**Hand-over after the site visit**

The buyer is an integrator who lays track between the bays of press and machine shops and fits one cart to each site. The customer we saw moves dies and heavy fixtures. He needs an electric rail transfer cart with a deck on a hydraulic scissor lift. A crane sets the load down, the cart carries it to a station and raises it, and the station's fork lifts it straight off. We expect about 20 carts a year.

**Load and lift.** 10 t, centred, on a base of 1.2 m square or more. Lift 800 mm, in a minute at most. The deck must stay up if power or a hose fails, and must be held mechanically for service, with its load still on if need be.

**Size.** Deck at least 3.2 x 1.6 m, and no more than 800 mm over the rail head when down. The whole cart fits in 4.6 x 2.25 m. The site crane puts it on the track in one piece, so 6 t at most.

**Track.** Level, runs up to 50 m, 24 kg/m rail with a 51 mm head, 1435 mm between heads. The floor is flush with the rail head, with grooves for flanges; keep 25 mm clear above it. Travel at 20 m/min or more, and stop within 0.5 m when loaded. The integrator sets the ends of travel on site.

**Supply.** 380 V three-phase from shrouded conductor rails beside the track: five conductors, one above another at 45 mm, centred 235 mm over the rail head and 1.0 m from the track's middle, entered from the side.

**Use.** Indoors, with dust and scale, two shifts. The operator walks beside the cart or stands at a station. No daily greasing. Site fitters must change worn parts without cutting or welding. Gaps that close within reach follow ISO 13854.

Our shop cuts, bends, welds, machines and paints steel. We also buy in castings, forgings, heat treatment, gears, mouldings, hydraulics and electrical gear.

## Design

**What has to be lifted, and how flat it must fold**

The payload is 98 kN. I allow 1.4 t for the deck (13.7 kN) and half of a 1.5 t scissor (7 kN), so the rams raise about 119 kN. The hard limit is 800 mm over the rail when down, with 800 mm of lift above that.

Two short scissor stages would keep the arms short, but a second stage adds at least one arm's depth. With arms 240 deep, a deck at 702 over the rail becomes about 940. So I use one stage with arms 2250 between pins, swinging from 6.5 to 28 degrees. The deck pivots stand plumb over the fixed pivots, so the deck rises straight and the load stays centred between the axles. The other ends run on rollers, which move 248 mm.

At 6.5 degrees a scissor is hard to start. A ram pushing the lower rollers along would need 119 x cot 6.5° = 1050 kN. I set two rams steeply between the frames instead, from lugs under the outer frame's thrust tube to lugs over the inner frame's. Their lever about the centre pin is 354 mm closed and 363 raised. The deck rises 3.16 mm per millimetre of ram at the start, so each ram pushes 119 x 3.16 / 2 = 188 kN. On a 140 bore that is 12.2 MPa, and the relief valve is set to 16. The stroke is 282 mm. A 12 L/min pump moves both rams at 6.5 mm/s, which takes 43 s.

**Arms and thrust tubes**

Each arm is a welded box, 240 x 100, with 15 mm cheeks and 10 mm rims in S355. The rams sit 375 mm inboard of the outer arms, so the outer thrust tube bends with 188 x 0.375 = 70 kN·m and twists with 41. A 168 x 36 tube takes this at about 190 MPa, or 250 at the relief setting. Fatigue at the lugs' welds isn't in these sums, and is to be worked out from the buyer's lifts a day. With a 20 mm wall the tube would reach about 335 at relief, which leaves almost nothing under the yield of S355.

The frames twist and the tubes bend opposite ways, so the centre pins and both ram eyes run in maintenance-free spherical plain bearings. The end pivots have self-lubricating bronze bushes. These pins are 42CrMo4, hardened and ground, each held by a keeper and two bolts.

The rollers are bought support rollers, 140 in diameter, on screwed strips of 450 HB steel. The lower ones run inside the chassis side beams. Bolted bars under the upper ones keep the deck on the scissor when the cart hangs by the deck.

**Chassis and deck**

At 20 a year nothing here earns tooling. Plates are laser-cut, sections are sawn, and all is welded and then bored where fits matter. The scissor's loads enter the chassis 280 to 730 mm inside the axles and bend each side with only about 20 kN·m, or 28 with the loaded deck on its prop. The 15 mm side plates alone would take that at 77 MPa, against a yield of 235, so two side beams 380 deep, joined by hollow sections, are enough.

The deck is a 12 mm plate on two runners of 60 x 100 x 8. A runner spanning the full 2490 between main ribs would take 23 kN·m from a 1.2 m load, 410 MPa on its own section. A rib at mid-length, carried out to the side webs, therefore supports both runners.

**Wheels and travel**

Cart and payload weigh 15.2 t, or 37 kN a wheel on average. The treads are 300 in diameter and 70 wide between two flanges, which leaves 9.5 mm of float each way on a 51 mm head. The wheels are cast, since cutting them from solid would waste nearly half of the bar, and the treads are hardened to 350 HB. Each sits on a stub axle between two sealed spherical roller bearings. The inner housing is bolted, so the axle can be drawn out inboard.

One driven axle is enough. At 1% rolling resistance, an assumption, the loaded cart needs 1.5 kN. A torque tube joins the two driven stub axles and occupies the axle line, so the gear motor sits 190 mm above it and drives through one spur stage. 2.2 kW at 1420 rpm through 43:1 and 44/32 gives 24 rpm, 22.6 m/min. The axle gets about 790 N·m, a pull of 5.2 kN. At the motor's peak of 1730 N·m the teeth carry 15.8 kN on a 50 mm face.

Empty, the driven wheels grip with only about 3.5 kN, so the motor has a soft starter. The brake is set to 10 N·m, 3.9 kN at the treads, part of which goes into stopping the rotor.

**Power, hoses and control**

The collector sits on the far side plate under a steel hood, and its cable runs inside the chassis to the cabinet on the end. As drawn, the deck carries no wiring. Each ram has one hose, which makes a U-turn over a steel floor and ends at a hose-burst valve. A check valve and a normally closed lowering valve hold the load when power goes.

A selector gives control to pendant or radio, and each works while a key is held. Each has a stop, but at "pendant" the radio's is bridged. A transmitter with a dead stop must then be shut away, and the model has no place for that yet. Travel is allowed only with the deck down. A roller switch at each end trips on cams that the integrator fixes to the track.

**Holding the deck up**

A prop of 80 x 30 bar is hinged on the end plate and swings up under a seat on the deck. Its free length is 893 mm. A bar 25 thick would have an Euler load of 266 kN against 119, and I would count on a factor of 1.6, not 2.2, because of play and bow. That is too little over a fitter's head, where a slender strut is usually given 3 or more against Euler. At 30 thick the Euler load is 266 x 1.2³ = 460 kN, 3.9 times the load. The peg carries the 119 kN at 15 mm from its collar, and bends with 150 MPa. Its bolt stands 55.5 from the end plate, so the buffers there sit on pads 35 thick: pressed to a quarter, they still stand at 35 + 25 = 60.

The prop stands outside the scissor's base, so it loads the arms with a couple. With 10 t on the deck, each upper roller carries 52 kN and each deck pivot pulls down on the deck with 55 kN. The lower rollers carry 55 kN, which bends their pins with 120 MPa. The 12 mm deck plate around the pivot lugs is less certain.

**Assembly and service**

The chassis is welded and bored first. Wheels go up into their boxes and the axles are drawn in from inboard. Drive, power unit and lower rollers follow, then the scissor as one unit, then the deck. Shims and spacers chosen at fitting take up what welding leaves. Wear strips unscrew, bushes press out, and the axle ends are tapped M24 for a draw bar.

**Check against the brief**

- Payload 10 t: rams and pressure meet it. Deck stress on the smallest base isn't shown: the mid-length rib is to be worked out, then the deck tested with 12 t.
- Lift 800 mm: met. Time: met, 43 s.
- Deck size: met, 3.6 x 1.8 m. Height down: met, 702 mm.
- Envelope: met. Length is 4.08 m over the buffers and 4.16 m over the hanging coil of pendant cable; width is 2.01 m over collector and lifting lugs.
- Mass: met on an estimate of 5.2 t, to be weighed.
- Rail fit and conductor position: met. Floor clearance: met, 30 mm.
- Speed: met, 22.6 m/min. Stopping: about 0.33 m with the brake's delay, to be tested.
- Ends of travel set on site: met. The cam has 480 mm of free run behind the switch roller.
- Deck held on power or hose failure: provided for, to be tested.
- Mechanical support: met with the deck empty. With 10 t on, the prop has 3.9 against Euler, but the plate at the deck lugs is in doubt: its bending under the 55 kN is to be worked out, the lugs tied to the main rib beside them if it is too much, and the whole tested first.
- Control from beside the cart or from a station: met.
- No daily greasing: met. The open spur gears are greased at service.
- Dust, scale and two shifts: life not shown. The wheel bearings are sealed, but the roller tracks and end bushes are open, and their wear is to be worked out.
- Worn parts changed without cutting or welding: met.
- ISO 13854: missed. The deck's end passes the cabinet posts at 25 mm, room for a finger, and the closed skirt stands 50 over the chassis, room for toes. A hand needs 100, and the deck's rests close completely. The model has no trip bar, and that holds up its release; I rely on the held key and the sounder, which isn't enough. A trip bar must run round the deck's lower edge and shut the lowering valve at a touch, and the two rest blocks under that edge at the cabinet end must move inboard of it, or it trips on them at every landing. How early it has to act to save a hand at the rests is to be worked out, and it costs a cable up the scissor.

Two more points stay open. The stop button sits only 18 mm behind the buffer faces and the cable coil hangs ahead of them, so the track's end stops must be posts in line with the buffers, not a wall; the integrator has yet to agree. And the cart has no position measurement, so the operator stops it at a station by eye. How closely the fork needs it placed is to be asked of the buyer.

design.py (build123d, millimetres) builds the pieces and their assembly, and ends with product, the parts list, where each made piece names the folder of its shop programs. Its other words: bodies: what moves as one, the first standing still; joins: how the copies of a body hold; joints: a tree, each at 0 in the pose drawn; stops: copies that meet at the end of a range; loops: pins that close a linkage; couples: gears, screws, belts and cables; rolls: how it runs on the floor; cables: drawn only; order: each copy with the way it comes from, and how far; show: about six seconds of the product at work; along: threaded on before the wire is fixed; carries: the load of its use; yearly: how many are made in a year; spec: the ratings, loads, sizes and flows of such a product; drives: what moves each axis; tools: tool points with their payload; unit: two parts of one bought reducer or screw. Part 1 of 4:

FILE: design.py
"""10T rail transfer cart with a hydraulic scissor lift: 10 t, 800 mm of lift, 380 V from a conductor rail."""

from math import acos, asin, atan2, cos, degrees, hypot, pi, radians, sin, tan

from build123d import *


# X runs along the rails, with the cabinet at -X. A size that ends in _y is measured outward from the cart's middle.
NEAR, FAR = SIDES = ENDS = (-1, 1)
length, width = 3600, 1800
payload_kg = 10000
finger_gap = 25  # the least gap between pieces that pass each other within reach (ISO 13854)

# ---- Chassis
frame_z0, frame_z1 = 55, 435
corner_run, corner_rise = 200, 80
side_t, end_t, top_t, web_t, box_t = 15, 12, 12, 10, 20
side_y, end_x, under_top = width / 2 - side_t, length / 2 - end_t, frame_z1 - top_t
beam_y, box_y = 800, 605  # inner faces of the side beams and of the wheel boxes
drive_box_x, idle_box_x = -1110, 1330
box_cover_t, foot_room = 10, 30  # the wheel boxes' covers lie sunk by the top's thickness; the drive boxes' end short, so that the closed arms' feet leave more than a finger's gap
drive_cover, idle_cover = end_x + drive_box_x - foot_room, end_x - idle_box_x
web_x, flange_t = 1315, 12
inside_r, edge_r = 8, 5
end_z0 = 160
end_beam = (200, 70, 8)  # channel: height, width, wall
cross_beam, pivot_beam = (120, 80, 6), (200, 140, 8)  # hollow sections: width, height, wall
beam_z0 = 70
cross_x = (drive_box_x + cross_beam[0] / 2, 260)
pivot_beam_x = 1210
cross_z1, pivot_beam_z1 = beam_z0 + cross_beam[1], beam_z0 + pivot_beam[1]
seat_gap = 0.2  # on the diameter, where a round piece is welded into a plate
ear_t, ear_height, ear_eye, ear_r, ear_hole = 20, 185, (44, -58), 38, 34
frame_ear_x, frame_ear_z = (-1060, 1060), 370
deck_ear_x, deck_ear_drop = (-1210, 1425), 16
buffer_y, buffer_z = 745, 300
buffer_post, buffer_post_length, buffer_plate_t = (140, 140, 6), 220, 20
buffer_d, buffer_length, buffer_groove_r, buffer_edge, buffer_stud = 100, 100, 5, 8, (16, 25)
buffer_pad, buffer_pad_z = (120, 35), 265  # under the buffers at the other end: pressed to a quarter, they still stand ahead of the prop
post_section, post_y = (80, 30, 5), 260
post_spacer, post_spacer_z = (100, finger_gap, 200), 320
rest_x, rest_y, rest_post, rest_post_z1 = 1345, 430, 70, 430
rest_pad_d, rest_pad_t, rest_thread, rest_shank, rest_tap, tommy_d = 120, 20, 24, 110, 80, 10
thread_relief = (19, 7)  # behind an M24 thread: diameter and width
rest_block, rest_block_y = (60, 80), 90
prop_bar, prop_z, prop_tail, prop_lean, prop_drop = (80, 30), 375, 110, 2, 45  # upright, it leans past centre, and the deck comes down so far on it
peg_d, peg_collar, peg_play, prop_stop = 50, (70, 10), 0.5, (60, 40, 60)  # under the deck with its rated load, 119 kN, the peg bends with 150 MPa
peg_spigot = (24, 16)  # the peg's body passes the end plate, and this the end beam's web; it is welded to both
prop_shim = (peg_d, 62, 1.5)  # DIN 988: its thickness is chosen at fitting, so that the prop has its play whatever its plate was rolled to
prop_seat, seat_notch = (180, 110, 50), (120, 28)  # the notch: its mouth and its depth
tray_width, tray_depth, tray_t, tray_bend_r = 380, 60, 8, 10
tray_length = cross_x[1] - cross_x[0] - cross_beam[0]
tray_x = sum(cross_x) / 2
hose_floor, hose_floor_y = (300, 6), 320

# ---- Scissor
arm_length, arm_angle = 2250, 15
half_arm = arm_length / 2
roller_d, roller_lift = 140, 2  # a roller's play; each track is measured once it is welded and painted, and its wear strip is faced to suit, from 2 thicker
pivot_x, pivot_z = 1216, under_top - roller_lift - roller_d / 2
spread = arm_length * sin(radians(arm_angle))
centre_x, centre_z = pivot_x - half_arm * cos(radians(arm_angle)), pivot_z + spread / 2
closed_gap, lift_stroke = 2 * finger_gap, 800  # between the closed deck and the chassis
arm_depth, arm_width, cheek_t, rim_t = 240, 100, 15, 10
foot_x, tip_r, taper_angle = 15 - half_arm, 95, 2.2
taper_length = (arm_depth / 2 - tip_r * cos(radians(taper_angle))) / sin(radians(taper_angle))
taper_x = half_arm + tip_r * sin(radians(taper_angle)) - taper_length * cos(radians(taper_angle))
root_gap, butt_gap = 1, 0.5
seam_bevel = 8  # round each cheek's inner edge and across the foot rim's ends: a single-bevel weld fills it, and is dressed flush
outer_y, inner_y = 715, 575  # the arms' middle planes: they pass each other at 40 and the side beams at 35, the doublers at 32 and 27
boss_d, centre_boss_d, boss_proud, weld_bevel = 120, 150, 12, 10  # a boss stands proud by its fillet weld, or is bevelled for a flush one
boss_length = arm_width + 2 * boss_proud
boss_end_y, roller_land = 797, 130  # where the roller bosses end, and the length that bears their pins
lead_in = 1
outer_thrust, inner_thrust = -950, -225  # along each arm from the centre pin
thrust_tube, tube_gap, tube_setback = (168, 36), 2, 8  # as rolled it is within 1%, and lies in the bottom of its holes; it ends inside the arms by its weld's leg
tube_bevel = 12  # round the thrust tube's hole in each cheek's outer face: a single-bevel weld fills it
plug_d = 110
doubler, doubler_t, doubler_corner = (216, 210), 8, 22
tie, outer_tie, inner_tie = (102, 8), (980, -35), (800, 0)
ram_y, lug_t, collar_r = 340, 40, 106
base_lug_pitch, base_lug_r, base_eye = 230, 75, (70, -220)  # the eye, from the thrust tube
rod_lug_pitch, rod_lug_r, rod_eye = 126, 62, (-145, 110)
fork_t, fork_play, pivot_shim_t = 25, 0.5, 3
base_spacer, rod_spacer, eye_float = (95, 7), (73, 6), 0.5  # two tubes, cut to suit, keep each eye of a cylinder in the middle of its pin, with this play at each side
pivot_lug_r, pivot_lug_crown, pivot_lug_nose, nose_r = 100, -20, (-205, 15), 20
deck_lug_r, deck_lug_root = 75, 220

# Bores are H7. The flanged JFB bushes are r6, and close by 0.05 as they are pressed in, so their pins are d8 and run with 0.07
pin_d, centre_pin_d, pin_play, pin_tail, pin_nose, pin_chamfer, pin_fillet = 60, 80, 0.12, 20, 5, 3, 0.5
pivot_bush, bush_press, bush_room = (60, 75, 50, 90, 7.5), 0.06, 2  # bore, outside, length, flange, flange thickness
fork_half = boss_length / 2 + pivot_bush[4] + pivot_shim_t + fork_play  # from an arm's middle to each lug
# The centre pins run in spherical plain bearings GE80, since the frames twist under load: outside, sphere, widths of inner and outer ring
swivel, swivel_relief, head_bore, head_gap = (120, 105, 55, 45), (108, 12), 96, 4
# The cylinders' eyes hold such bearings too, GE80 and GE60, since the two thrust tubes bend opposite ways. 187 kN bends the base pin with 190 MPa and the rod pin with 230
base_pin_d, rod_swivel = centre_pin_d, (90, 80, 44, 36)
centre_head = (90, 9)  # its diameter, and how far it stands out of the arm
deck_hole_d, deck_head_d = 90, 86
keeper, keeper_t, keeper_corner, keeper_bite, keeper_pitch, keeper_play = (30, 84), 8, 8, 8, 60, 0.25  # DIN 15058 pattern
keeper_bolt, keeper_tap = (10, 25), 22
roller_bore, roller_width, roller_race_d, roller_washer, roller_y = 55, 70, 76, (96, 6), boss_end_y  # support roller NNTR 55x140x70
roller_head, roller_cap, cap_spigot, cap_press = (65, 12), (90, 8), 20, 0.04  # the pin's hexagon; the cap behind the roller
roller_screw, roller_counterbore, pin_plug_t = (16, 200), 26, 6  # the screw goes through the pin into the cap
dowel, dowel_pitch, dowel_depth, dowel_hole, dowel_mouth = (8, 24), 36, 14, 8.5, 12  # two spring pins in the pin's nose keep the cap from turning
track_x, track_length, lip_drop = -895, 410, 2
strip, shelf, stop_bar, retainer = (70, 30), (75, 10), (40, 70), (70, 30)
strip_length, strip_chamfer = 390, 9  # its ends and its lower edges keep clear of the shelf's fillets of 7
strip_screw, strip_washer, strip_tap, strip_pitch, stop_bolt = (8, 25), (8.4, 16, 1.6), 20, 340, (16, 55)
strip_screw_drop, strip_notch, notch_travel = 13, 10, 3  # under the running face; the screws lie in notches of the web, so that the strip seats on its shelf
track_z = pivot_z - roller_d / 2
stop_height = strip[1] + roller_d + roller_lift
shelf_length, stop_pitch = track_length + 2 * stop_bar[0], track_length + stop_bar[0]
stop_y = side_y - stop_bar[1] / 2

# ---- Deck
deck_t, skirt_depth, deck_pivot_drop = 12, 242, 122
stitch, stitch_pitch, stitches = (200, 6), 290, 12  # notches in the plate's long edges, for its stitch welds
deck_z = pivot_z + spread + deck_pivot_drop
closed_deck_z = frame_z1 + closed_gap + skirt_depth
closed_angle = degrees(asin((closed_deck_z - deck_pivot_drop - pivot_z) / arm_length))
raised_angle = degrees(asin((closed_deck_z + lift_stroke - deck_pivot_drop - pivot_z) / arm_length))
skirt_height = skirt_depth - deck_t
main_rib, main_rib_x = (100, 200, 6), (-1210, 1380)
runner, runner_y = (60, 100, 8), 465  # with the ribs, it carries the payload on a base of 1.2 m square or more
rib, rib_x, centre_rib_x = (80, 100, 8), (-850, -580, 100, 500, 900), 100
prop_rib = (end_x - main_rib_x[1] - main_rib[0] / 2, main_rib[1] - 2 * main_rib[2], end_t)  # it backs the prop's seat
end_flange_width, retainer_room = 70, 8
long_flange_x, short_flange_x = track_x + shelf_length / 2 + retainer_room, track_x - shelf_length / 2 - retainer_room
rest_z = closed_deck_z - deck_t - main_rib[1]
prop_reach = closed_deck_z + lift_stroke - prop_drop - skirt_depth + seat_notch[1] - prop_z  # from the prop's peg to its tip, upright

# ---- Wheels: 1435 gauge on 24 kg/m rail
axle_x, gauge, rail_head = 1500, 1435, 51
tread_d, flange_d, tread_width, wheel_width = 300, 350, 70, 114  # the cart floats 9.5 each way on its rails
flank_angle, flank_root_r, flank_tip_r = 10, 5, 4
axle_z, wheel_y = flange_d / 2, (gauge + rail_head) / 2
wheel_hub_d, wheel_rim_d, wheel_web_t, wheel_draft, wheel_fillet = 136, 250, 30, 8, 10
web_hole, web_holes, web_pcd = 9, 6, 192  # the wheel is screwed down by them while it is machined
wheel_seat_d, wheel_press, wheel_key = 80, 0.055, (22, 14, 100, 9)  # H7/s6, 0.029 to 0.078 tight; key to DIN 6885 A: width, height, length, depth in the shaft
draw_thread = (24, 40)  # in both ends of an axle, for the bar that draws it in and out
bearing, bearing_press = (70, 125, 38), 0.03  # sealed spherical roller bearing BS2-2214 on an m6 journal
inner_ring_d, outer_ring_d, roller_set, seal_recess, ring_gap = 88, 110, (108, 26), 2, 0.2
cap_d, cap_t, housing_d, inner_flange_t = 230, 12, 170, 20
cover_d, cover_t, bearing_relief, relief_depth = 90, 10, 112, 4
outer_bearing_y, inner_bearing_y = 860, box_y  # their inboard faces
housing_bolt, housing_bolts, housing_pcd, housing_play = (10, 35), 6, 198, 0.15
shim_t, seal_press = 2, 0.3
inner_spigot = bearing[2] + shim_t
inner_housing_length = inner_spigot + inner_flange_t
collar_d, abutment_d, abutment_length, journal_proud = 94, 84, 12, 2
spacer_d, spacer_step, spacer_play = 100, 12, 0.1
seal_land_d, gear_seat_d, gear_key, slip_play = 65, 60, (18, 11, 56, 7), 0.03
key_room = 0.4  # over a key, in the hub

# ---- Travel drive
module, gear_teeth, pinion_teeth, pressure_angle, backlash, root_fillet = 5, 44, 32, 20, 0.2, 1.8
gear_y, gear_width, hub_length, hub_d = 570, 50, 70, 140
pinion_width, pinion_hub_d, pinion_float = 60, 90, 0.2
hub_y = gear_y - hub_length
torque_tube, tube_flange_t, tube_socket = (70, 8), 16, 10
flange_bolt, flange_bolts, flange_pcd = (12, 35), 6, 110
motor_z = axle_z + module * (gear_teeth + pinion_teeth) / 2
motor_y, motor_plate_t, motor_plate_r, pillar_ear_r = 490, 15, 110, 32
pillar_d, pillar_x, pillar_z, pillar_bolt = 40, 160, (25, -85), (16, 40)
pillar_washer, mesh_travel = (17, 30, 3), 4
pillar_length = box_y - motor_y - motor_plate_t
guard_bar, guard_r, guard_leg, guard_flare = (5, 90), 98, 270, 8
guard_skirt, guard_gap = (140, -250), 7
reducer_ratio, motor_rpm, motor_nm, drive_efficiency, motor_overload = 43, 1420, 14.8, 0.9, 2.2
reducer_pilot, reducer_bolt, reducer_bolts, reducer_pcd = (130, 4), (10, 30), 8, 165  # flange 200
output_d, output_length, output_shoulder, output_key = 55, 82, (65, 6), (16, 10, 70, 6)  # a short shaft end to GB/T 1569
pinion_length = output_length - pinion_float
end_washer, end_bolt = (70, 6), (12, 30)
reducer_steps = ((200, 18), (150, 32), (196, 85), (216, 17), (170, 8))  # diameter and length, back from the mounting face
reducer_length = sum(step for _, step in reducer_steps)
motor_flange, motor_d, motor_length, motor_wall, fin, fins = (250, 16), 196, 300, 12, (20, 5), 24
rotor_d, rotor_shaft_d, core_length, air_gap = 100, 28, 170, 0.5
brake_d, brake_length, brake_disc = 150, 62, (125, 12)
fan, fan_blades, blade_t, fan_hub_d, fan_gap = (190, 40), 8, 3, 50, 38
cowl_d, cowl_length, cowl_lap, cowl_t, cowl_corner, cowl_vent, cowl_vents = 240, 200, 30, 2, 30, (60, 12), 12
motor_box, motor_box_at = (70, 120, 120), 120

# ---- Hydraulics
bore_d, barrel_d, rod_d, piston_length, gland_length, relief_mpa, pump_lpm = 140, 168, 80, 70, 85, 16, 12
barrel_eye, rod_end, rod_shoulder = (80, 50), (65, 40), 75  # each eye's radius and width; where the rod is round again
cap_z, cap_length, ram_play, bottom_room = 85, 40, 0.1, 5
breather = (19, 12, 5)  # a filter plug that vents the rod side, at the gland: across flats, height and bore
burst_valve, port_thread, fitting, hose_stub = (27, 28), (22, 14), (22, 13), (16, 12)  # ports M22 x 1.5; stubs M16 x 1.5 with the 24 degree cone of ISO 8434-1, 10L
hose_nut, hose_nut_grip, hose_tube_d, hose_elbow, ferrule = (19, 16), 10, 10, (14, (45, 15), 6), (19, 36)  # swaged hose ends DKOL, bent 45 degrees
hose_d, hose_bend_r = 14, 75  # EN 857 2SC, DN 6, 40 MPa
tank, tank_t, tank_x, tank_foot, tank_bolt, tank_bolt_y = (660, 330, 200), 3, -200, (30, 8), (8, 16), 120
pump_x, pump_motor_d, pump_motor_height, pump_flange, pump_cowl = -185, 190, 350, (250, 16), (226, 100)
pump, suction_d = (90, 100, 110), 30
valve_block, valve_x, solenoid, pressure_gauge, filler, filler_x = (120, 120, 90), 140, (45, 70), (63, 28), (70, 45), 275

# ---- Cabinet: its X runs to the near side, its Y up, its Z out from the back wall
cabinet, cabinet_x, cabinet_z, sheet_t, corner_gap = (600, 500, 208), -length / 2 - post_spacer[1] - post_section[1], 370, 1.5, 0.2
cabinet_bolt, cabinet_bolt_rise, sealing_washer = (8, 20), 205, (8, 16, 2)
opening, lip_bar, gasket_width, gasket_t = (550, 450), (2, 16), 16, 6
door_face, door_depth = 231, 16
hinge_at, hinge_pin, hinge_hole, pin_spring = (242, 220.5), (4, 16), 4.3, 0.05  # the door hangs on two pins inside its top flange
hinge_lug_t, hinge_eye_r, hinge_reach, hinge_post = 4, 5, 24, 14
stay_x, stay_at, stay_length, stay_bar, propped_angle = 253, (100, 218), 240, (3, 16), 90
stay_horn, horn_angles, fork_offset = (22, 5), (75, -48), 7  # the fork: its horns' length and width, their slants, and its set from the door
stay_heel = (16, 3)  # reach and radius
stay_bolt, stay_hole, wave_washer, stay_foot, stay_seat = (6, 16), 6.2, (6.4, 12, 0.5), 30, (58, 6, 25)
tether_d, tether_hole, tether_angle = 2, 4, 101  # a steel cord that stops the door
button_hole, button_neck, button_pitch, button_rise = 22.5, (22, 14), 140, 30
bezel, mushroom, knob, lamp_lens, lamp_at = (30, 10), (40, 14, 22, 10), (8, 28, 16), (42, 20), 180
legend, legend_rise = (32, 62, 1.5), 14
contact_block, lamp_body, ring_nut = (30, 40, 34), (20, 44), (28, 8)
lock_rise, lock_plate, lock_handle, spindle_d, spindle_square = -198, (124, 32, 5), (84, 16, 8), 14, 9
cam, cam_ramp, cam_screw, cam_washer, cam_gap = (42, 28, 4), (8, 3), (5, 12), (5.3, 15, 1.2), 0.2
panel, panel_rise, panel_fixing, standoff, panel_screw = (480, 360, 2.5), 35, (440, 320), (8.7, 16), (6, 12)
standoff_tap, clinch_body, clinch_shank = 12, (8.7, 2), (6.4, 0.9)
rail, rail_crown, rail_screw, rail_end = (35, 7.5, 1), 27, (5, 8), 10  # EN 60715 top-hat rail
rail_length, rail_rise, short_rail_length, short_rail_at = 420, (150, 30), 260, (-80, -90)
transformer, transformer_at, transformer_foot, transformer_pitch = (96, 84, 90), (145, -85), (124, 70, 3), (110, 50)
terminal_width, terminals = 6, 40
gland_thread, gland_body, gland_bore, gland_rise, gland_y, cable_hole = (20, 12), (24, 26), 12.2, -182, (-20, 20, 60, 100, 140, 180), 24
gland_hole, pendant_gland = 20.5, (-190, 110)  # on the far wall
aerial_at, aerial_base, aerial_whip = (-30, 110), (32, 20), (12, 7, 150)  # a quarter wave at 433 MHz, outside the far wall and between the buffers
holder, pendant_at, remote_at, remote_lean = (72, 70, 56), (cabinet_x - 152, 438), (cabinet_x - 40, 543), 20
key_slot = (32, 52)  # in a holder's wall, so that it bears on a handset's case and not on its keys
pendant, pendant_neck, boot_d, boot_r, boot_turn, boot_length, key_d, key_pitch = (66, 230, 46), (34, 36), 22, 22, 120, 28, 22, 34
remote, remote_knob = (62, 180, 46), (30, 18)

# Switchgear on the rails: width, height, depth
isolator, breaker, control_breaker, output_breaker, monitor = (54, 82, 72), (54, 80, 70), (54, 80, 70), (18, 80, 70), (23, 84, 90)
aerial_socket, aerial_socket_at = (8, 8), (-28, 49)  # SMA, on the receiver's top
rectifier, receiver, contactor, starter, overload, relay = (23, 70, 60), (92, 96, 76), (45, 78, 88), (45, 84, 94), (45, 72, 92), (16, 76, 62)
terminal_block, device_nose, device_hook, device_barb, device_gap = (terminal_width * terminals, 50, 54), (45, 14), 3, 0.6, 5

# ---- Other electrics
beacon_y, beacon_z, beacon_d, beacon_length, beacon_base = 530, 342, 74, 92, 22
lamp_guard_bar, lamp_guard, small_bend_r = (4, 30), (108, 96), 8
switch_body, switch_y, switch_z, switch_screw, switch_pitch, switch_screw_z = (45, 150, 78), 715, 160, (6, 55), 100, 182
# The track's cams are 20 wide and 87 over the rail, and turn a lever 29 degrees; it trips at 20. They run in the middle of the lane between wheel and outer housing,
# with 10 to spare each side at full float, and under the axle. The first piece in that lane is the side flange, 480 behind the roller; the loaded cart stops in 330
cam_lane_y = (wheel_y + wheel_width / 2 + outer_bearing_y) / 2
shaft_drop, switch_lever, switch_roller = 28, (-32, -20), (36, 20)
switch_shaft = (12, cam_lane_y - switch_roller[1] / 2 - edge_r - switch_y - switch_body[1] / 2)
junction_box, junction_at, junction_foot, junction_bolt = (150, 200, 90), (-1070, -315, 295), (20, 5), (6, 12)
lid_depth, lid_seam, lid_screw, lid_screw_inset = 18, 1.5, (12, 4), 14
stand_bar, stand_length, stand_bend_r = (6, 80), 290, 12
bridge_bar, bridge_y, bridge_z = (5, 120), 100, 88
sensor, sensor_pitch, sensor_gap, sensor_nut, sensor_bar, sensor_leg, sensor_reach = (18, 70), 1, 6, (24, 4), (6, 50), 45, 110
sensor_slope = 18  # of the arm's round foot, where the upper sensor sees it
collector_x, collector_z, collector_base, collector_bolt, collector_pitch = -500, 260, (50, 290, 30), (10, 45), 260
poles, pole_pitch, collector_arm, shoe, shoe_at, collector_entry = 5, 45, (16, 24), (120, 10, 36), (150, 105), (24, 20)
collector_bar, hood, hood_x, hood_z, collector_bend_r = (6, 90), (310, 285), collector_x - 47, 115, 20  # half a metre from the nearest lifting eye

# ---- Cables and hoses: where they lie
power_d, signal_d, sensor_lead_d, loom_d, coax_d, bend_ratio = 12, 8, 5, 3.5, 3, 3.5  # a bend's radius is so many diameters
cable_entry, entry_x, ramp, ramp_room = (24, 10), (22, 52, 22, -22), 100, 25  # the glands of bought units; the slope by which a cable changes height
drop_x, rise_x, tank_lane_x, tray_lane_y, box_room = -1735, -1345, -580, 140, 85
beacon_lane_x, switch_lane_x, box_lane_x, web_lane_z = -1753, -1730, -1752, 110
box_turn_y, beam_lane_y, beam_drop_x, top_clamp_x = 545, 850, 1250, (1420, 1650)  # over the wheels and along the inside of a side beam
grommet_lip, cable_clamp, bridge_clamp_x, tray_clamp_x, web_clamp_x = (27, 2), (20, 18, 16), (-1650, -1420), -750, (-810, -450)
hose_lane_y, hose_turn_x, hose_loop_x, hose_z, hose_lean = 178, -470, 90, 165, 110
hose_clamp, hose_clamp_x, hose_clamp_y = (30, 30, 22), (-190, -130), 210
wire_lanes, wire_margin, wire_level = (222, 86, -26), 222, 8  # on the panel: above, between and under its rows, and beside them
clip, clip_bore, wall_clip_at, door_clip_at, harness_z, harness_sag = (20, 24, 16), 12, (185, 180), (-100, 188), 140, (65, 150, 195)
coax_lane_x, coax_clip_x = -265, (-200, 60)
earth_stud, earth_flange, earth_washer, earth_lug, earth_at, door_earth_at = (8, 16), (10, 1), (15, 1), (15, 1, 24, 6), (-228, -208), (-225, 110)
bond_y, bond_z = 170, (400, 540)  # the earth lead from the chassis to the cabinet's back
coil_at, coil_r, coil_y = (cabinet_x - 260, 195), (100, 85), 345

# Metric fasteners: pitch, clearance hole, width across flats, head height, nut height
PITCH = {5: 0.8, 6: 1, 8: 1.25, 10: 1.5, 12: 1.75, 16: 2, 20: 2.5, 24: 3}
CLEAR = {5: 5.5, 6: 6.6, 8: 9, 10: 11, 12: 13.5, 16: 17.5}
FLATS = {6: 10, 8: 13, 10: 16, 12: 18, 16: 24, 20: 30, 24: 36}
HEAD = {6: 4, 8: 5.3, 10: 6.4, 12: 7.5, 16: 10}
NUT, LOCK_NUT = {8: 6.8, 20: 10, 24: 21.5}, {6: 7, 8: 9.2}
ROUND_HEAD = {"pan 5": (9.5, 3.7, 3), "pan 6": (12, 4.6, 3.6), "button 8": (14, 4.4, 5), "cap 6": (10, 6, 5), "cap 16": (24, 16, 14)}  # diameter, height, socket
fine_pitch, tap_runout = 1.5, 3  # a blind hole is drilled three pitches past its thread

UP = (Align.CENTER, Align.CENTER, Align.MIN)
DOWN = (Align.CENTER, Align.CENTER, Align.MAX)


def eyes(angle):
    """Where a cylinder's two pins lie, from the centre pin, with the arms at this angle."""
    base = Vector(outer_thrust + base_eye[0], 0, base_eye[1]).rotate(Axis.Y, -angle)
    return base, Vector(inner_thrust + rod_eye[0], 0, rod_eye[1]).rotate(Axis.Y, angle)


def ram_length(angle):
    base, top = eyes(angle)
    return (top - base).length


piston_z = cap_z + cap_length + bottom_room
ram_stroke = ram_length(raised_angle) - ram_length(closed_angle)
ram_out = ram_length(arm_angle) - ram_length(closed_angle)
rod_length = ram_length(closed_angle) - piston_z
gland_z = piston_z + piston_length + ram_stroke

# Flat bars that are bent: straights (length) and bends (angle, radius to the middle of the bar)
foot_rim_path = (taper_x - butt_gap - foot_x, (180, (arm_depth - rim_t) / 2), taper_x - butt_gap - foot_x)
tip_rim_path = (taper_length, (180 - 2 * taper_angle, tip_r - rim_t / 2), taper_length)
gear_guard_path = (guard_leg, (180 - 2 * guard_flare, guard_r), guard_leg)


def u_path(leg, across, radius):
    return (leg - radius, (90, radius), across - 2 * radius, (90, radius), leg - radius)


def l_path(first, second, radius):
    return (first - radius, (90, radius), second - radius)


lamp_guard_path = u_path(*lamp_guard, small_bend_r)
lip_half, lip_across = (opening[0] + lip_bar[0]) / 2, opening[1] + lip_bar[0]
lip_path = u_path(lip_half - root_gap / 2, lip_across, small_bend_r)[:-1] + (2 * (lip_half - small_bend_r),) + u_path(lip_half - root_gap / 2, lip_across, small_bend_r)[1:]
stand_leg = junction_at[2] - cross_z1 - stand_bar[0] / 2
stand_path = u_path(stand_leg, stand_length, stand_bend_r)
bridge_x = -end_x - end_t / 2
bridge_path = l_path(end_z0 - bridge_z, drive_box_x - bridge_x, stand_bend_r)
sensor_path = l_path(sensor_leg, sensor_reach, stand_bend_r)
collector_path = u_path(*hood, collector_bend_r)


# ---------------------------------------------------------------- Shared sketches and features

def wrapped(*circles):
    """The outline of a band round circles (x, y, radius), listed anticlockwise; a radius of 0 is a corner."""
    normals = [atan2(b[1] - a[1], b[0] - a[0]) - acos((a[2] - b[2]) / hypot(b[0] - a[0], b[1] - a[1])) for a, b in zip(circles, circles[1:] + circles[:1])]
    on = lambda circle, angle: (circle[0] + circle[2] * cos(angle), circle[1] + circle[2] * sin(angle))
    with BuildSketch() as sketch:
        with BuildLine():
            for k, circle in enumerate(circles):
                arrive, leave = normals[k - 1], normals[k]
                if circle[2]:
                    ThreePointArc(on(circle, arrive), on(circle, arrive + (leave - arrive) % (2 * pi) / 2), on(circle, leave))
                Line(on(circle, leave), on(circles[(k + 1) % len(circles)], leave))
        make_face()
    return sketch.sketch


def gear_outline(teeth):
    """Involute spur teeth, with a tooth on +X."""
    pitch = module * teeth / 2
    base, tip, root = pitch * cos(radians(pressure_angle)), pitch + module, pitch - 1.25 * module
    involute = lambda radius: tan(acos(base / radius)) - acos(base / radius)
    half = lambda radius: (pi * module / 2 - backlash) / (2 * pitch) + involute(pitch) - involute(max(radius, base))
    radii = [root + (tip - root) * k / 6 for k in range(7)]
    at = lambda radius, angle: (radius * cos(angle), radius * sin(angle))
    with BuildSketch() as sketch:
        with BuildLine():
            for middle in (2 * pi * k / teeth for k in range(teeth)):
                for hand in (-1, 1):
                    Spline([at(r, middle + hand * half(r)) for r in radii])
                ThreePointArc(at(tip, middle - half(tip)), at(tip, middle), at(tip, middle + half(tip)))
                ThreePointArc(at(root, middle + half(root)), at(root, middle + pi / teeth), at(root, middle + 2 * pi / teeth - half(root)))
        make_face()
        fillet(sketch.vertices().filter_by(lambda v: hypot(v.X, v.Y) < root + backlash), root_fillet)
    return sketch.sketch


def keeper_holes(d, turn, at=(0, 0)):
    """The two bolts of a keeper that lies on the side `turn` of a pin."""
    return [Pos(at) * Rot(0, 0, turn) * Pos(d / 2 - keeper_bite + keeper[0] / 2, s * keeper_pitch / 2) for s in SIDES]


def tapped(size, depth):
    """A blind tapped hole at each current location."""
    Hole(size / 2, depth)
    Hole(round(size - PITCH[size] + 0.001, 1) / 2, depth + tap_runout * PITCH[size])


def rims(part, d):
    """The lowest and the highest circular edges of this diameter on a piece."""
    levels = part.edges().filter_by(GeomType.CIRCLE).filter_by(lambda e: abs(2 * e.radius - d) < 1e-3).group_by(Axis.Z)
    return levels[0] + levels[-1]


def end_edges(part):
    levels = part.edges().group_by(Axis.Z)
    return levels[0] + levels[-1]


def keyway_reach(d, key):
    return d / 2 - key[3] + key[1] + key_room


def hub_keyway(d, key):
    Box(keyway_reach(d, key), key[0], length, align=(Align.MIN, Align.CENTER, Align.CENTER), mode=Mode.SUBTRACT)


def key_seat(d, key, z):
    """The outline of a keyseat on the +X side of a shaft, at its floor."""
    with BuildSketch(Plane.YZ.offset(d / 2 - key[3])) as sketch:
        with Locations((0, z)):
            SlotOverall(key[2], key[0], rotation=90)
    return sketch.sketch


def flat_bar(w, h, long):
    with BuildPart() as bar:
        Box(w, h, long)
    return bar.part


def hollow_section(size, long):
    """Cold-formed hollow section along Z, with corners of twice its wall."""
    w, h, wall = size
    with BuildPart() as section:
        with BuildSketch():
            RectangleRounded(w, h, 2 * wall)
            RectangleRounded(w - 2 * wall, h - 2 * wall, wall, mode=Mode.SUBTRACT)
        extrude(amount=long / 2, both=True)
    return section.part


def channel(size, long):
    """Channel along Z: its back lies on Y = 0 and its toes point to +Y."""
    w, h, wall = size
    with BuildPart() as section:
        with BuildSketch():
            Rectangle(w, h, align=(Align.CENTER, Align.MIN))
            with Locations((0, wall)):
                Rectangle(w - 2 * wall, h, align=(Align.CENTER, Align.MIN), mode=Mode.SUBTRACT)
        extrude(amount=long / 2, both=True)
    return section.part


def round_tube(size, long):
    with BuildPart() as tube:
        Cylinder(size[0] / 2, long)
        Hole(size[0] / 2 - size[1])
    return tube.part


def bent_bar(bar, path):
    """A flat bar (thickness, width) that starts along +X and bends toward +Y."""
    with BuildPart() as bent:
        with BuildLine():
            last = Line((0, 0), (path[0], 0))
            for move in path[1:]:
                last = JernArc(last @ 1, last % 1, move[1], move[0]) if isinstance(move, tuple) else Line(last @ 1, last @ 1 + (last % 1) * move)
        with BuildSketch(Plane.YZ):
            Rectangle(*bar)
        sweep()
    return bent.part


def flange(edge, bent, straight, height, t, r):
    """A flange folded up from the sheet's edge: the bend is `bent` long, the upright `straight`."""
    with BuildPart() as fold:
        with BuildSketch(Plane.XZ):
            with Locations((edge - r - t, r + t)):
                Circle(r + t)
                Circle(r, mode=Mode.SUBTRACT)
                Rectangle(r + t, r + t, align=(Align.MIN, Align.MAX), mode=Mode.INTERSECT)
        extrude(amount=bent / 2, both=True)
        with Locations((edge - t / 2, 0, r + t)):
            Box(t, straight, height - r - t, align=UP)
    return fold.part


def pan(size, sides=(0, 90, 180, 270)):
    """A sheet with flanges folded up on these sides; the corners are welded."""
    bend = 2 * sheet_t
    with BuildPart() as sheet:
        Box(size[0] - 2 * bend, size[1] - 2 * bend, sheet_t, align=UP)
        for side in sides:
            reach, along = size[:2] if side % 180 == 0 else size[1::-1]
            add(flange(reach / 2, along - 2 * bend, along - 2 * (sheet_t + corner_gap), size[2], sheet_t, sheet_t), rotation=(0, 0, side))
    return sheet.part


# ---------------------------------------------------------------- Chassis

def make_side_plate():
    with BuildPart() as plate:
        with BuildSketch() as outline:
            with Locations((0, frame_z0)):
                Rectangle(length, frame_z1 - frame_z0, align=(Align.CENTER, Align.MIN))
            with Locations(*[(e * length / 2, frame_z0) for e in ENDS]):
                Polygon((corner_run, 0), (0, corner_rise), (-corner_run, 0), (0, -corner_rise), align=None, mode=Mode.SUBTRACT)
        extrude(amount=side_t / 2, both=True)
        with Locations(*[(e * axle_x, axle_z) for e in ENDS]):
            Hole((housing_d + seat_gap) / 2)
    return plate.part


collector_holes = [(collector_x, collector_z + e * collector_pitch / 2) for e in ENDS]


def make_collector_side_plate():
    """The far one: the collector is screwed on it, and takes its cable through it."""
    with BuildPart() as plate:
        add(make_side_plate())
        with Locations((collector_x, collector_z)):
            Hole(collector_entry[0] / 2 + lead_in)
        with Locations(*collector_holes):
            Hole(collector_bolt[0] / 2)
    return plate.part


def make_side_top():
    """It covers a side beam, and turns in at both ends to meet the end beams."""
    with BuildPart() as plate:
        with BuildSketch() as outline:
            Rectangle(2 * end_x, side_y - box_y - box_t, align=(Align.CENTER, Align.MIN))
            with Locations((0, side_y - beam_y)):
                Rectangle(2 * (end_x - end_beam[1]), side_y - box_y, align=(Align.CENTER, Align.MIN), mode=Mode.SUBTRACT)
            fillet(outline.vertices().group_by(Axis.Y)[1], inside_r)
        extrude(amount=top_t / 2, both=True)
    return plate.part


box_cover_width = beam_y - box_y - box_t


def make_drive_box_cover():
    return flat_bar(drive_cover, box_cover_width, box_cover_t)


def make_idle_box_cover():
    return flat_bar(idle_cover, box_cover_width, box_cover_t)


def strip_notches(face, up):
    """The notches for a wear strip's screws, in the edge of a roller's window; the strip's running face lies at this height, and looks up (1) or down (-1)."""
    with BuildSketch() as notches:
        with Locations(*[(track_x + e * strip_pitch / 2, face + up * (strip[1] / 2 - strip_screw_drop - notch_travel)) for e in ENDS]):
            SlotCenterToCenter(strip[1], strip_notch, rotation=90)
    return notches.sketch


def make_side_web():
    with BuildPart() as plate:
        with BuildSketch():
            with Locations((0, frame_z0 + flange_t)):
                Rectangle(2 * web_x, under_top - frame_z0 - flange_t, align=(Align.CENTER, Align.MIN))
            with Locations((track_x, track_z - lip_drop)):  # the roller's window
                RectangleRounded(track_length, frame_z1, inside_r, align=(Align.CENTER, Align.MIN), mode=Mode.SUBTRACT)
            add(strip_notches(track_z, 1), mode=Mode.SUBTRACT)
        extrude(amount=web_t / 2, both=True)
    return plate.part


def make_side_flange():
    return flat_bar(side_y - beam_y, flange_t, 2 * web_x)


def box_plate(inner_end):
    """The inner wall of a wheel box, about its axle: +X is toward the cart's end."""
    end, foot = end_x - axle_x, frame_z0 - axle_z
    with BuildPart() as plate:
        with BuildSketch():
            Polygon(*inner_end, (length / 2 - corner_run - axle_x, foot), (end, end_z0 - axle_z), (end, frame_z1 - axle_z), align=None)
        extrude(amount=box_t / 2, both=True)
        Hole(housing_d / 2)
        with PolarLocations(housing_pcd / 2, housing_bolts):
            Hole(housing_bolt[0] / 2)
    return plate.part


def make_drive_box_plate():
    x = -drive_box_x - axle_x
    with BuildPart() as plate:
        add(box_plate([(x, frame_z1 - axle_z), (x, frame_z0 - axle_z)]))
        with Locations((-box_lane_x - axle_x, cabinet_z + gland_rise - axle_z)):
            Hole(cable_hole / 2)
    return plate.part


def make_idle_box_plate():
    x, toe, step = idle_box_x - axle_x, pivot_beam_x + pivot_beam[0] / 2 - axle_x, pivot_beam_z1 - axle_z
    return box_plate([(x, frame_z1 - axle_z), (x, step + x - toe), (toe, step), (toe, frame_z0 - axle_z)])


switch_holes = [(-switch_y + s * switch_pitch / 2, switch_screw_z) for s in SIDES]


def end_plate():
    with BuildPart() as plate:
        with Locations((0, end_z0)):
            Box(2 * side_y, frame_z1 - end_z0, end_t, align=(Align.CENTER, Align.MIN, Align.CENTER))
        with Locations(*switch_holes):
            Hole(switch_screw[0] / 2)
    return plate.part


def make_end_plate():
    with BuildPart() as plate:
        add(end_plate())
        with Locations((0, prop_z)):
            Hole((peg_collar[0] + seat_gap) / 2)
    return plate.part


def make_cabinet_end_plate():
    with BuildPart() as plate:
        add(end_plate())
        with Locations(*[(y, cabinet_z + gland_rise) for y in gland_y]):
            Hole(cable_hole / 2)
        with Locations((-beacon_y, beacon_z)):
            Hole(gland_thread[0] / 2)
    return plate.part


peg_seat_x = prop_z - frame_z1 + end_beam[0] / 2


def make_end_beam():
    with BuildPart() as beam:
        add(channel(end_beam, 2 * box_y))
        with Locations(Plane.YZ.offset(-end_beam[0] / 2)):  # vents the box, and passes the beacon's cable
            with Locations((end_beam[1] / 2, beacon_y)):
                Hole(cable_hole / 2, 2 * end_beam[2])
        with Locations(Plane.XZ):  # for the prop's peg
            with Locations((peg_seat_x, 0)):
                Hole(peg_spigot[0] / 2)
    return beam.part


def make_cross_beam():
    return hollow_section(cross_beam, 2 * beam_y)


def make_pivot_beam():
    return hollow_section(pivot_beam, 2 * beam_y)


def make_track_shelf():
    return flat_bar(*shelf, shelf_length)


def make_track_stop():
    with BuildPart() as bar:
        Box(*stop_bar, stop_height, align=DOWN)
        tapped(stop_bolt[0], 2 * stop_bolt[0])
    return bar.part


strip_holes = [(strip[1] / 2 - strip_screw_drop, e * strip_pitch / 2) for e in ENDS]


def make_wear_strip():
    """The roller runs on its +X face."""
    with BuildPart() as bar:
        Box(strip[1], strip[0], strip_length, align=(Align.CENTER, Align.MIN, Align.CENTER))
        chamfer(bar.edges().filter_by(Axis.Z).group_by(Axis.X)[0], strip_chamfer)
        with Locations(Plane.XZ):
            with Locations(*strip_holes):
                tapped(strip_screw[0], strip_tap)
    return bar.part


def fork_lug(outline, keeper_turn):
    with BuildPart() as lug:
        extrude(outline, amount=fork_t / 2, both=True)
        Hole(pin_d / 2)
        with Locations(*keeper_holes(pin_d, keeper_turn)):
            Hole(keeper_bolt[0] / 2)
        chamfer(rims(lug, pin_d), lead_in)
    return lug.part


def make_pivot_lug():
    foot = [(pivot_beam_x + e * pivot_beam[0] / 2 - pivot_x, pivot_beam_z1 - pivot_z, 0) for e in ENDS]
    return fork_lug(wrapped((pivot_lug_crown, 0, pivot_lug_r), (*pivot_lug_nose, nose_r), *foot), 90)


def make_lifting_lug():
    with BuildPart() as lug:
        extrude(wrapped((0, 0, 0), (0, -ear_height, 0), (ear_eye[0] / 4, ear_eye[0] / 4 - ear_height, ear_eye[0] / 6), (*ear_eye, ear_r)), amount=ear_t / 2, both=True)
        with Locations(ear_eye):
            Hole(ear_hole / 2)
    return lug.part


def make_buffer_post():
    return hollow_section(buffer_post, buffer_post_length)


def make_buffer_plate():
    with BuildPart() as plate:
        with BuildSketch():
            RectangleRounded(*buffer_post[:2], 2 * buffer_post[2])
        extrude(amount=buffer_plate_t / 2, both=True)
        Hole(buffer_stud[0] / 2)
    return plate.part


def make_buffer_pad():
    return make_ring(buffer_stud[0], *buffer_pad)


def make_cabinet_post():
    with BuildPart() as post:
        add(channel(post_section, cabinet[1]))
        with Locations(Plane.XZ):
            with GridLocations(0, 2 * cabinet_bolt_rise, 1, 2):
                Hole(CLEAR[cabinet_bolt[0]] / 2)
    return post.part


def make_post_spacer():
    return flat_bar(*post_spacer)


def make_rest_post():
    with BuildPart() as post:
        Box(rest_post, rest_post, rest_post_z1 - beam_z0, align=DOWN)
        tapped(rest_thread, rest_tap)
    return post.part


def make_rest_screw():
    with BuildPart() as screw:
        Cylinder(rest_pad_d / 2, rest_pad_t, align=UP)
        Cylinder(thread_relief[0] / 2, thread_relief[1], align=DOWN)
        with Locations((0, 0, -thread_relief[1])):
            Cylinder(rest_thread / 2, rest_shank - thread_relief[1], align=DOWN)
        chamfer(rims(screw, rest_pad_d) + rims(screw, rest_thread)[:1], 2 * lead_in)
        with Locations(Plane.YZ.offset(rest_pad_d / 2)):  # for a tommy bar
            with Locations((0, rest_pad_t / 2)):
                Hole(tommy_d / 2, 3 * tommy_d)
            with Locations((0, rest_pad_t / 2, -3 * tommy_d)):
                Cone(0, tommy_d / 2, 0.3 * tommy_d, align=DOWN, mode=Mode.SUBTRACT)
    return screw.part


def make_rest_block():
    return flat_bar(*rest_block, closed_gap)


def make_service_prop():
    """It is hinged on the outside of the end plate, and is swung up from there under the seat on the raised deck. Its tail meets the stop. Its Euler load is 3.9 times the loaded deck's weight."""
    with BuildPart() as bar:
        with BuildSketch():
            with Locations(((prop_reach - prop_tail) / 2, 0)):
                SlotOverall(prop_reach + prop_tail, prop_bar[0])
        extrude(amount=prop_bar[1] / 2, both=True)
        Hole(peg_d / 2)
    return bar.part


peg_length, peg_tap = peg_collar[1] + prop_bar[1] + prop_shim[2] + peg_play, (end_bolt[0], end_bolt[1] - end_washer[1] + 3)
peg_root = end_t + end_beam[1] - end_beam[2]


def make_prop_peg():
    """Z = 0 is the end plate's outside."""
    with BuildPart() as peg:
        with Locations((0, 0, -peg_root)):
            Cylinder(peg_collar[0] / 2, peg_root + peg_collar[1], align=UP)
            Cylinder((peg_spigot[0] - seat_gap) / 2, peg_spigot[1], align=DOWN)
        Cylinder((peg_d - peg_play) / 2, peg_length, align=UP)
        chamfer(end_edges(peg) + rims(peg, peg_collar[0]), lead_in)
        with Locations((0, 0, peg_length)):
            tapped(*peg_tap)
    return peg.part


def make_prop_stop():
    """The stowed prop lies on its top, and the upright prop's tail bears on its side."""
    return flat_bar(*prop_stop)


def make_prop_seat():
    """The prop's round tip finds the root of its notch."""
    tip = (0, seat_notch[1] - prop_bar[0] / 2, prop_bar[0] / 2)
    with BuildPart() as seat:
        with BuildSketch():
            Rectangle(*prop_seat[:2], align=(Align.CENTER, Align.MIN))
            add(wrapped(tip, (-seat_notch[0], -seat_notch[1], 0), (0, -seat_notch[0], 0), (seat_notch[0], -seat_notch[1], 0)), mode=Mode.SUBTRACT)
        extrude(amount=prop_seat[2] / 2, both=True)
    return seat.part


def make_prop_rib():
    return flat_bar(*prop_rib)


def make_hose_floor():
    """It lies under a cylinder and its hose, from one cross beam to the other."""
    return flat_bar(*hose_floor, cross_x[1] - cross_x[0])


tank_holes = [(e * (tank[0] + tank_foot[0]) / 2, s * tank_bolt_y) for e in ENDS for s in SIDES]


def make_tray():
    with BuildPart() as tray:
        Box(tray_length, tray_width - 2 * (tray_bend_r + tray_t), tray_t, align=UP)
        for side in (90, 270):
            add(flange(tray_width / 2, tray_length, tray_length, tray_depth, tray_t, tray_bend_r), rotation=(0, 0, side))
        with Locations((tank_x - tray_x, 0)):
            with Locations(*tank_holes):
                Hole(tank_bolt[0] / 2)
    return tray.part


def make_lamp_guard():
    return bent_bar(lamp_guard_bar, lamp_guard_path)


def make_cable_bridge():
    return bent_bar(bridge_bar, bridge_path)


junction_pitch = junction_box[1] + junction_foot[0]
stand_holes = [(stand_leg, (stand_length + s * junction_pitch) / 2) for s in SIDES]
sensor_hole = (sensor_leg, beam_y - outer_y - sensor_bar[0] / 2)


def bracket(bar, path, holes, d):
    """A bent flat bar with holes through its second straight."""
    with BuildPart() as bent:
        add(bent_bar(bar, path))
        with Locations(*[Pos(at) * Rot(0, 90, 0) for at in holes]):
            Hole(d / 2, bar[0])
    return bent.part


def make_box_stand():
    return bracket(stand_bar, stand_path, stand_holes, junction_bolt[0])


def make_sensor_bracket():
    return bracket(sensor_bar, sensor_path, [sensor_hole], sensor[0])


def make_collector_bracket():
    """A hood over the collector and round both its ends."""
    return bent_bar(collector_bar, collector_path)


# ---------------------------------------------------------------- Wheels and travel drive (Z points outward)

def wheel_dish():
    """The cast hollow between hub and rim, on the wheel's +Z side; it is drawn on past the face."""
    lean = lambda z: (z - wheel_width / 2) * tan(radians(wheel_draft))
    with BuildPart() as dish:
        with BuildSketch(Plane.XZ) as section:
            Polygon(*[(wheel_hub_d / 2 - lean(z), z) for z in (wheel_width, wheel_web_t / 2)], *[(wheel_rim_d / 2 + lean(z), z) for z in (wheel_web_t / 2, wheel_width)], align=None)
            fillet(section.vertices().group_by(Axis.Y)[0], wheel_fillet)
        revolve(axis=Axis.Z)
    return dish.part


def wheel_groove():
    """The section of the room between the flanges, with X the radius; it is drawn on past their tips."""
    tip, past = tread_width / 2 + (flange_d - tread_d) / 2 * tan(radians(flank_angle)), wheel_width / 2 - 2 * lead_in
    half = [(tread_d / 2, tread_width / 2), (flange_d / 2, tip), (flange_d / 2, past), (flange_d, past)]
    with BuildSketch() as groove:
        Polygon(*[(r, -z) for r, z in half], *half[::-1], align=None)
        fillet(groove.vertices().group_by(Axis.X)[0], flank_root_r)
        fillet(groove.vertices().filter_by(lambda v: abs(abs(v.Y) - tip) < 1e-6), flank_tip_r)
    return groove.sketch


def make_wheel():
    with BuildPart() as wheel:
        with BuildSketch(Plane.XZ):
            with Locations((wheel_seat_d / 2, 0)):
                Rectangle((flange_d - wheel_seat_d) / 2, wheel_width, align=(Align.MIN, Align.CENTER))
            add(wheel_groove(), mode=Mode.SUBTRACT)
        revolve(axis=Axis.Z)
        for turn in (0, 180):
            add(wheel_dish(), rotation=(turn, 0, 0), mode=Mode.SUBTRACT)
        with PolarLocations(web_pcd / 2, web_holes):
            Hole(web_hole / 2)
        chamfer(rims(wheel, wheel_seat_d) + rims(wheel, flange_d), lead_in)
        hub_keyway(wheel_seat_d, wheel_key)
    return wheel.part


def housing(spigot_d, spigot_length, flange_thickness):
    """A bearing housing: the bearing goes in at Z = 0, and the flange is at the far end."""
    with BuildPart() as ring:
        Cylinder(spigot_d / 2, spigot_length, align=UP)
        with Locations((0, 0, spigot_length)):
            Cylinder(cap_d / 2, flange_thickness, align=UP)
        Hole(bearing[1] / 2, bearing[2])
        Hole(bearing_relief / 2, bearing[2] + relief_depth)
        Hole(cover_d / 2)
        chamfer(end_edges(ring), lead_in)
    return ring.part


def make_outer_housing():
    return housing(housing_d, width / 2 - outer_bearing_y, cap_t)


def make_inner_housing():
    with BuildPart() as ring:
        add(housing(housing_d - housing_play, inner_spigot, inner_flange_t))
        with PolarLocations(housing_pcd / 2, housing_bolts):
            Hole(CLEAR[housing_bolt[0]] / 2)
    return ring.part


def make_housing_shim():
    """Its thickness is chosen at fitting, from 1 to 3, so that the axle has 0.2 of end float."""
    with BuildPart() as shim:
        Cylinder(cap_d / 2, shim_t)
        Hole(housing_d / 2 + lead_in)
        with PolarLocations(housing_pcd / 2, housing_bolts):
            Hole(CLEAR[housing_bolt[0]] / 2)
    return shim.part


# An axle's steps from its outer end: diameter, and where each ends
axle_end_y = outer_bearing_y + bearing[2] + journal_proud
idle_steps = ((bearing[0] + bearing_press, wheel_y + wheel_width / 2 - journal_proud), (wheel_seat_d + wheel_press, wheel_y - wheel_width / 2),
              (collar_d, inner_bearing_y + bearing[2] + abutment_length), (abutment_d, inner_bearing_y + bearing[2]), (bearing[0] + bearing_press, inner_bearing_y - journal_proud))
drive_steps = idle_steps + ((seal_land_d, gear_y), (gear_seat_d - slip_play, hub_y + journal_proud))
gear_key_y = hub_y + hub_length / 2


def axle(steps):
    """A stub axle, with Z = 0 in the middle of its wheel."""
    with BuildPart() as shaft:
        start = axle_end_y
        for d, end in steps:
            with Locations((0, 0, end - wheel_y)):
                Cylinder(d / 2, start - end, align=UP)
            start = end
        chamfer(end_edges(shaft) + rims(shaft, steps[1][0])[-1:], lead_in)
        extrude(key_seat(wheel_seat_d, wheel_key, 0), amount=wheel_key[1], mode=Mode.SUBTRACT)
        with Locations(Pos(0, 0, axle_end_y - wheel_y), Pos(0, 0, steps[-1][1] - wheel_y) * Rot(180, 0, 0)):
            tapped(*draw_thread)
    return shaft.part


def make_idle_axle():
    return axle(idle_steps)

def make_drive_axle():
    with BuildPart() as shaft:
        add(axle(drive_steps))
        extrude(key_seat(gear_seat_d, gear_key, gear_key_y - wheel_y), amount=gear_key[1], mode=Mode.SUBTRACT)
    return shaft.part


def make_axle_spacer():
    spacer_length = outer_bearing_y - wheel_y - wheel_width / 2
    with BuildPart() as ring:
        Cylinder(spacer_d / 2, spacer_length - spacer_step, align=UP)
        Cylinder(abutment_d / 2, spacer_length, align=UP)
        Hole((bearing[0] + spacer_play) / 2)
        chamfer(end_edges(ring), lead_in)
    return ring.part


def hub_bore(hub):
    """The keyed bore, and the tapped holes for the torque tube's flange."""
    Hole(gear_seat_d / 2)
    chamfer(rims(hub, gear_seat_d), lead_in)
    hub_keyway(gear_seat_d, gear_key)
    with PolarLocations(flange_pcd / 2, flange_bolts, 180 / flange_bolts):
        tapped(flange_bolt[0], keeper_tap)


def make_drive_hub():
    with BuildPart() as hub:
        Cylinder(hub_d / 2, hub_length, align=UP)
        chamfer(end_edges(hub), lead_in)
        hub_bore(hub)
    return hub.part


def make_axle_gear():
    with BuildPart() as gear:
        Cylinder(hub_d / 2, hub_length, align=UP)
        chamfer(gear.edges().sort_by(Axis.Z)[0], lead_in)
        extrude(Plane.XY.offset(hub_length) * gear_outline(gear_teeth), amount=gear_width, dir=(0, 0, -1))
        hub_bore(gear)
    return gear.part


def make_pinion():
    with BuildPart() as gear:
        Cylinder(pinion_hub_d / 2, pinion_length, align=UP)
        chamfer(gear.edges().sort_by(Axis.Z)[0], lead_in)
        extrude(Plane.XY.offset(pinion_length) * gear_outline(pinion_teeth), amount=pinion_width, dir=(0, 0, -1))
        Hole(output_d / 2)
        chamfer(rims(gear, output_d), lead_in)
        hub_keyway(output_d, output_key)
    return gear.part


def make_end_washer():
    with BuildPart() as washer:
        Cylinder(end_washer[0] / 2, end_washer[1])
        Hole(CLEAR[end_bolt[0]] / 2)
    return washer.part


torque_tube_length = 2 * (hub_y - tube_flange_t + tube_socket - root_gap)  # the flanges slide on it, and are tacked between the hubs


def make_torque_tube():
    return round_tube(torque_tube, torque_tube_length)


def make_tube_flange():
    with BuildPart() as disc:
        Cylinder(hub_d / 2, tube_flange_t, align=UP)
        Hole((torque_tube[0] + seat_gap) / 2, tube_socket)
        Hole(torque_tube[0] / 2 - torque_tube[1])
        chamfer(end_edges(disc), lead_in / 2)
        with PolarLocations(flange_pcd / 2, flange_bolts, 180 / flange_bolts):
            Hole(CLEAR[flange_bolt[0]] / 2)
    return disc.part


pillars = [(pillar_x, pillar_z[1]), (pillar_x, pillar_z[0]), (-pillar_x, pillar_z[0]), (-pillar_x, pillar_z[1])]
reducer_holes = PolarLocations(reducer_pcd / 2, reducer_bolts, 180 / reducer_bolts).local_locations


def make_motor_plate():
    """Its slots set the gears' mesh, and its skirt covers their inboard side."""
    ears, skirt = [(*at, pillar_ear_r) for at in pillars], [(e * guard_skirt[0], guard_skirt[1], inside_r) for e in ENDS]
    with BuildPart() as plate:
        with BuildSketch():
            add(wrapped(*ears[:2], (0, 0, motor_plate_r), *ears[2:], *skirt))
            with Locations((0, axle_z - motor_z - guard_leg / 2)):
                SlotCenterToCenter(guard_leg, hub_d + 2 * guard_gap, rotation=90, mode=Mode.SUBTRACT)
            with Locations(*pillars):
                SlotCenterToCenter(2 * mesh_travel, CLEAR[pillar_bolt[0]], rotation=90, mode=Mode.SUBTRACT)
        extrude(amount=motor_plate_t / 2, both=True)
        Hole(reducer_pilot[0] / 2)
        with Locations(*reducer_holes):
            Hole(CLEAR[reducer_bolt[0]] / 2)
    return plate.part


def make_motor_pillar():
    with BuildPart() as pillar:
        Cylinder(pillar_d / 2, pillar_length, align=DOWN)
        chamfer(end_edges(pillar), lead_in)
        tapped(pillar_bolt[0], 2 * pillar_bolt[0])
    return pillar.part


def make_gear_guard():
    return bent_bar(guard_bar, gear_guard_path)


# ---------------------------------------------------------------- Scissor

def cheek(thrust_x):
    """One side of a box arm, about the centre pin: its foot is at -X, its tapered tip at +X, and its inner face, which is bevelled for the seams, at +Z."""
    with BuildPart() as plate:
        extrude(wrapped((foot_x, 0, arm_depth / 2), (taper_x, -arm_depth / 2, 0), (half_arm, 0, tip_r), (taper_x, arm_depth / 2, 0)), amount=cheek_t / 2, both=True)
        chamfer(plate.edges().group_by(Axis.Z)[-1], seam_bevel)
        Hole((centre_boss_d + seat_gap) / 2)
        with GridLocations(arm_length, 0, 2, 1):
            Hole((boss_d + seat_gap) / 2)
        with Locations((thrust_x, 0)):
            Hole((thrust_tube[0] + tube_gap) / 2)
        chamfer(rims(plate, thrust_tube[0] + tube_gap)[0], tube_bevel)
    return plate.part


def make_outer_cheek():
    return cheek(outer_thrust)


def make_inner_cheek():
    return cheek(-inner_thrust)


rim_bar = (rim_t, arm_width - 2 * cheek_t)


def make_foot_rim():
    """Its ends are bevelled outside, where they butt on the tip rim."""
    with BuildPart() as rim:
        add(bent_bar(rim_bar, foot_rim_path))
        ends = rim.edges().filter_by(Axis.Z).group_by(Axis.X)[0].sort_by(Axis.Y)
        chamfer([ends[0], ends[-1]], seam_bevel)
    return rim.part


def make_tip_rim():
    return bent_bar(rim_bar, tip_rim_path)


def make_doubler():
    with BuildPart() as plate:
        with BuildSketch() as outline:
            Rectangle(*doubler)
            chamfer(outline.vertices(), doubler_corner)
        extrude(amount=doubler_t / 2, both=True)
        Hole(plug_d / 2)
    return plate.part


def boss(d, long, bore, keeps_pin):
    """A sleeve through both cheeks; Z = 0 is its inboard face."""
    with BuildPart() as sleeve:
        Cylinder(d / 2, long, align=UP)
        Hole(bore / 2)
        if long > roller_land:
            Hole((bore + bush_room) / 2, long - roller_land)
        chamfer(end_edges(sleeve), lead_in)
        if keeps_pin:
            with Locations(*keeper_holes(bore, 0)):
                tapped(keeper_bolt[0], keeper_tap)
    return sleeve.part


outer_boss_y, inner_boss_y = outer_y - boss_length / 2, inner_y - boss_length / 2
centre_boss_length = arm_width + boss_proud  # of the outer one, which is flush outside
swivel_y = outer_boss_y + swivel[3] / 2
centre_spacer_length = swivel_y - swivel[2] / 2 - inner_boss_y - boss_length


def make_pivot_boss():
    return boss(boss_d, boss_length, pivot_bush[1], False)


def make_lower_roller_boss():
    return boss(boss_d, boss_end_y - outer_boss_y, roller_bore, False)


def make_upper_roller_boss():
    return boss(boss_d, boss_end_y - inner_boss_y, roller_bore, False)


def make_inner_centre_boss():
    return boss(centre_boss_d, boss_length, centre_pin_d, True)


def make_outer_centre_boss():
    with BuildPart() as sleeve:
        Cylinder(centre_boss_d / 2, centre_boss_length, align=UP)
        chamfer(sleeve.edges().sort_by(Axis.Z)[-1], weld_bevel)
        with Locations(Rot(180, 0, 0)):
            Hole(swivel[0] / 2, swivel[3])
            Hole(swivel_relief[0] / 2, swivel[3] + swivel_relief[1])
        Hole(head_bore / 2)
        chamfer(sleeve.edges().group_by(Axis.Z)[0], lead_in)
    return sleeve.part


def make_centre_spacer():
    """It is faced at fitting, to between 7 and 15, to fill the gap that the welded frames leave."""
    with BuildPart() as ring:
        Cylinder(centre_head[0] / 2, centre_spacer_length, align=UP)
        Hole((centre_pin_d + seat_gap) / 2)
        chamfer(end_edges(ring), lead_in / 2)
    return ring.part


def make_pivot_shim():
    """Its thickness is chosen at fitting, from 0.5 to 6, to fill the gap that the welded frames leave."""
    with BuildPart() as shim:
        Cylinder(pivot_bush[3] / 2, pivot_shim_t)
        Hole((pin_d + fork_play) / 2)
    return shim.part


def between_arms(arm_y):
    return 2 * arm_y - arm_width


def through_arms(arm_y):
    return 2 * (arm_y - tube_setback) + arm_width


def make_outer_thrust_tube():
    return round_tube(thrust_tube, through_arms(outer_y))


def make_inner_thrust_tube():
    return round_tube(thrust_tube, through_arms(inner_y))


def make_outer_tie():
    return round_tube(tie, between_arms(outer_y))


def make_inner_tie():
    return round_tube(tie, between_arms(inner_y))


def toward_tube(eye):
    return degrees(atan2(-eye[1], -eye[0]))


def cylinder_lug(eye, eye_r, d):
    """A collar round the thrust tube, drawn out to an eye for the cylinder's pin."""
    with BuildPart() as lug:
        extrude(wrapped((0, 0, collar_r), (*eye, eye_r)), amount=lug_t / 2, both=True)
        Hole((thrust_tube[0] + tube_gap) / 2)
        with Locations(eye):
            Hole(d / 2)
        with Locations(*keeper_holes(d, toward_tube(eye), eye)):
            Hole(keeper_bolt[0] / 2)
        chamfer(rims(lug, d), lead_in)
    return lug.part


def make_base_lug():
    return cylinder_lug(base_eye, base_lug_r, base_pin_d)


def make_rod_lug():
    return cylinder_lug(rod_eye, rod_lug_r, pin_d)


base_spacer_length, rod_spacer_length = ((pitch - lug_t - size[2]) / 2 - eye_float for pitch, size in ((base_lug_pitch, swivel), (rod_lug_pitch, rod_swivel)))


def make_base_spacer():
    return round_tube(base_spacer, base_spacer_length)


def make_rod_spacer():
    return round_tube(rod_spacer, rod_spacer_length)


def pin(d, reach, end=None, play=pin_play):
    """A pin with a slot for its keeper, which lies under Z = 0 on the +X side. `end` is the diameter and length of a head."""
    with BuildPart() as bar:
        with Locations((0, 0, -pin_tail)):
            Cylinder((d - play) / 2, pin_tail + reach, align=UP)
        if end:
            with Locations((0, 0, reach)):
                Cylinder(end[0] / 2, end[1], align=UP)
            fillet(bar.edges().filter_by_position(Axis.Z, reach - pin_fillet, reach + pin_fillet).sort_by(SortBy.RADIUS)[0], pin_fillet)
        chamfer(end_edges(bar), pin_chamfer)
        with BuildSketch(Plane.XZ):
            with Locations((d / 2 - keeper_bite - keeper_play, keeper_play)):
                RectangleRounded(d, keeper_t + 2 * keeper_play, pin_fillet, align=(Align.MIN, Align.MAX))
        extrude(amount=d, both=True, mode=Mode.SUBTRACT)
    return bar.part


fork_width = 2 * (fork_half + fork_t)
pivot_pin_reach, deck_pin_reach = fork_width + pin_nose, fork_width + fork_play
base_pin_reach, rod_pin_reach = (pitch + lug_t + pin_nose for pitch in (base_lug_pitch, rod_lug_pitch))
centre_pin_reach = swivel_y + swivel[2] / 2 + head_gap - inner_boss_y
roller_seat, roller_screw_z = roller_width - cap_spigot - lead_in, roller_width + roller_cap[1] - lead_in - roller_screw[1]  # the pin's nose and the screw's head, from the boss's end
dowel_holes = [(e * dowel_pitch / 2, 0) for e in ENDS]


def make_pivot_pin():
    return pin(pin_d, pivot_pin_reach)
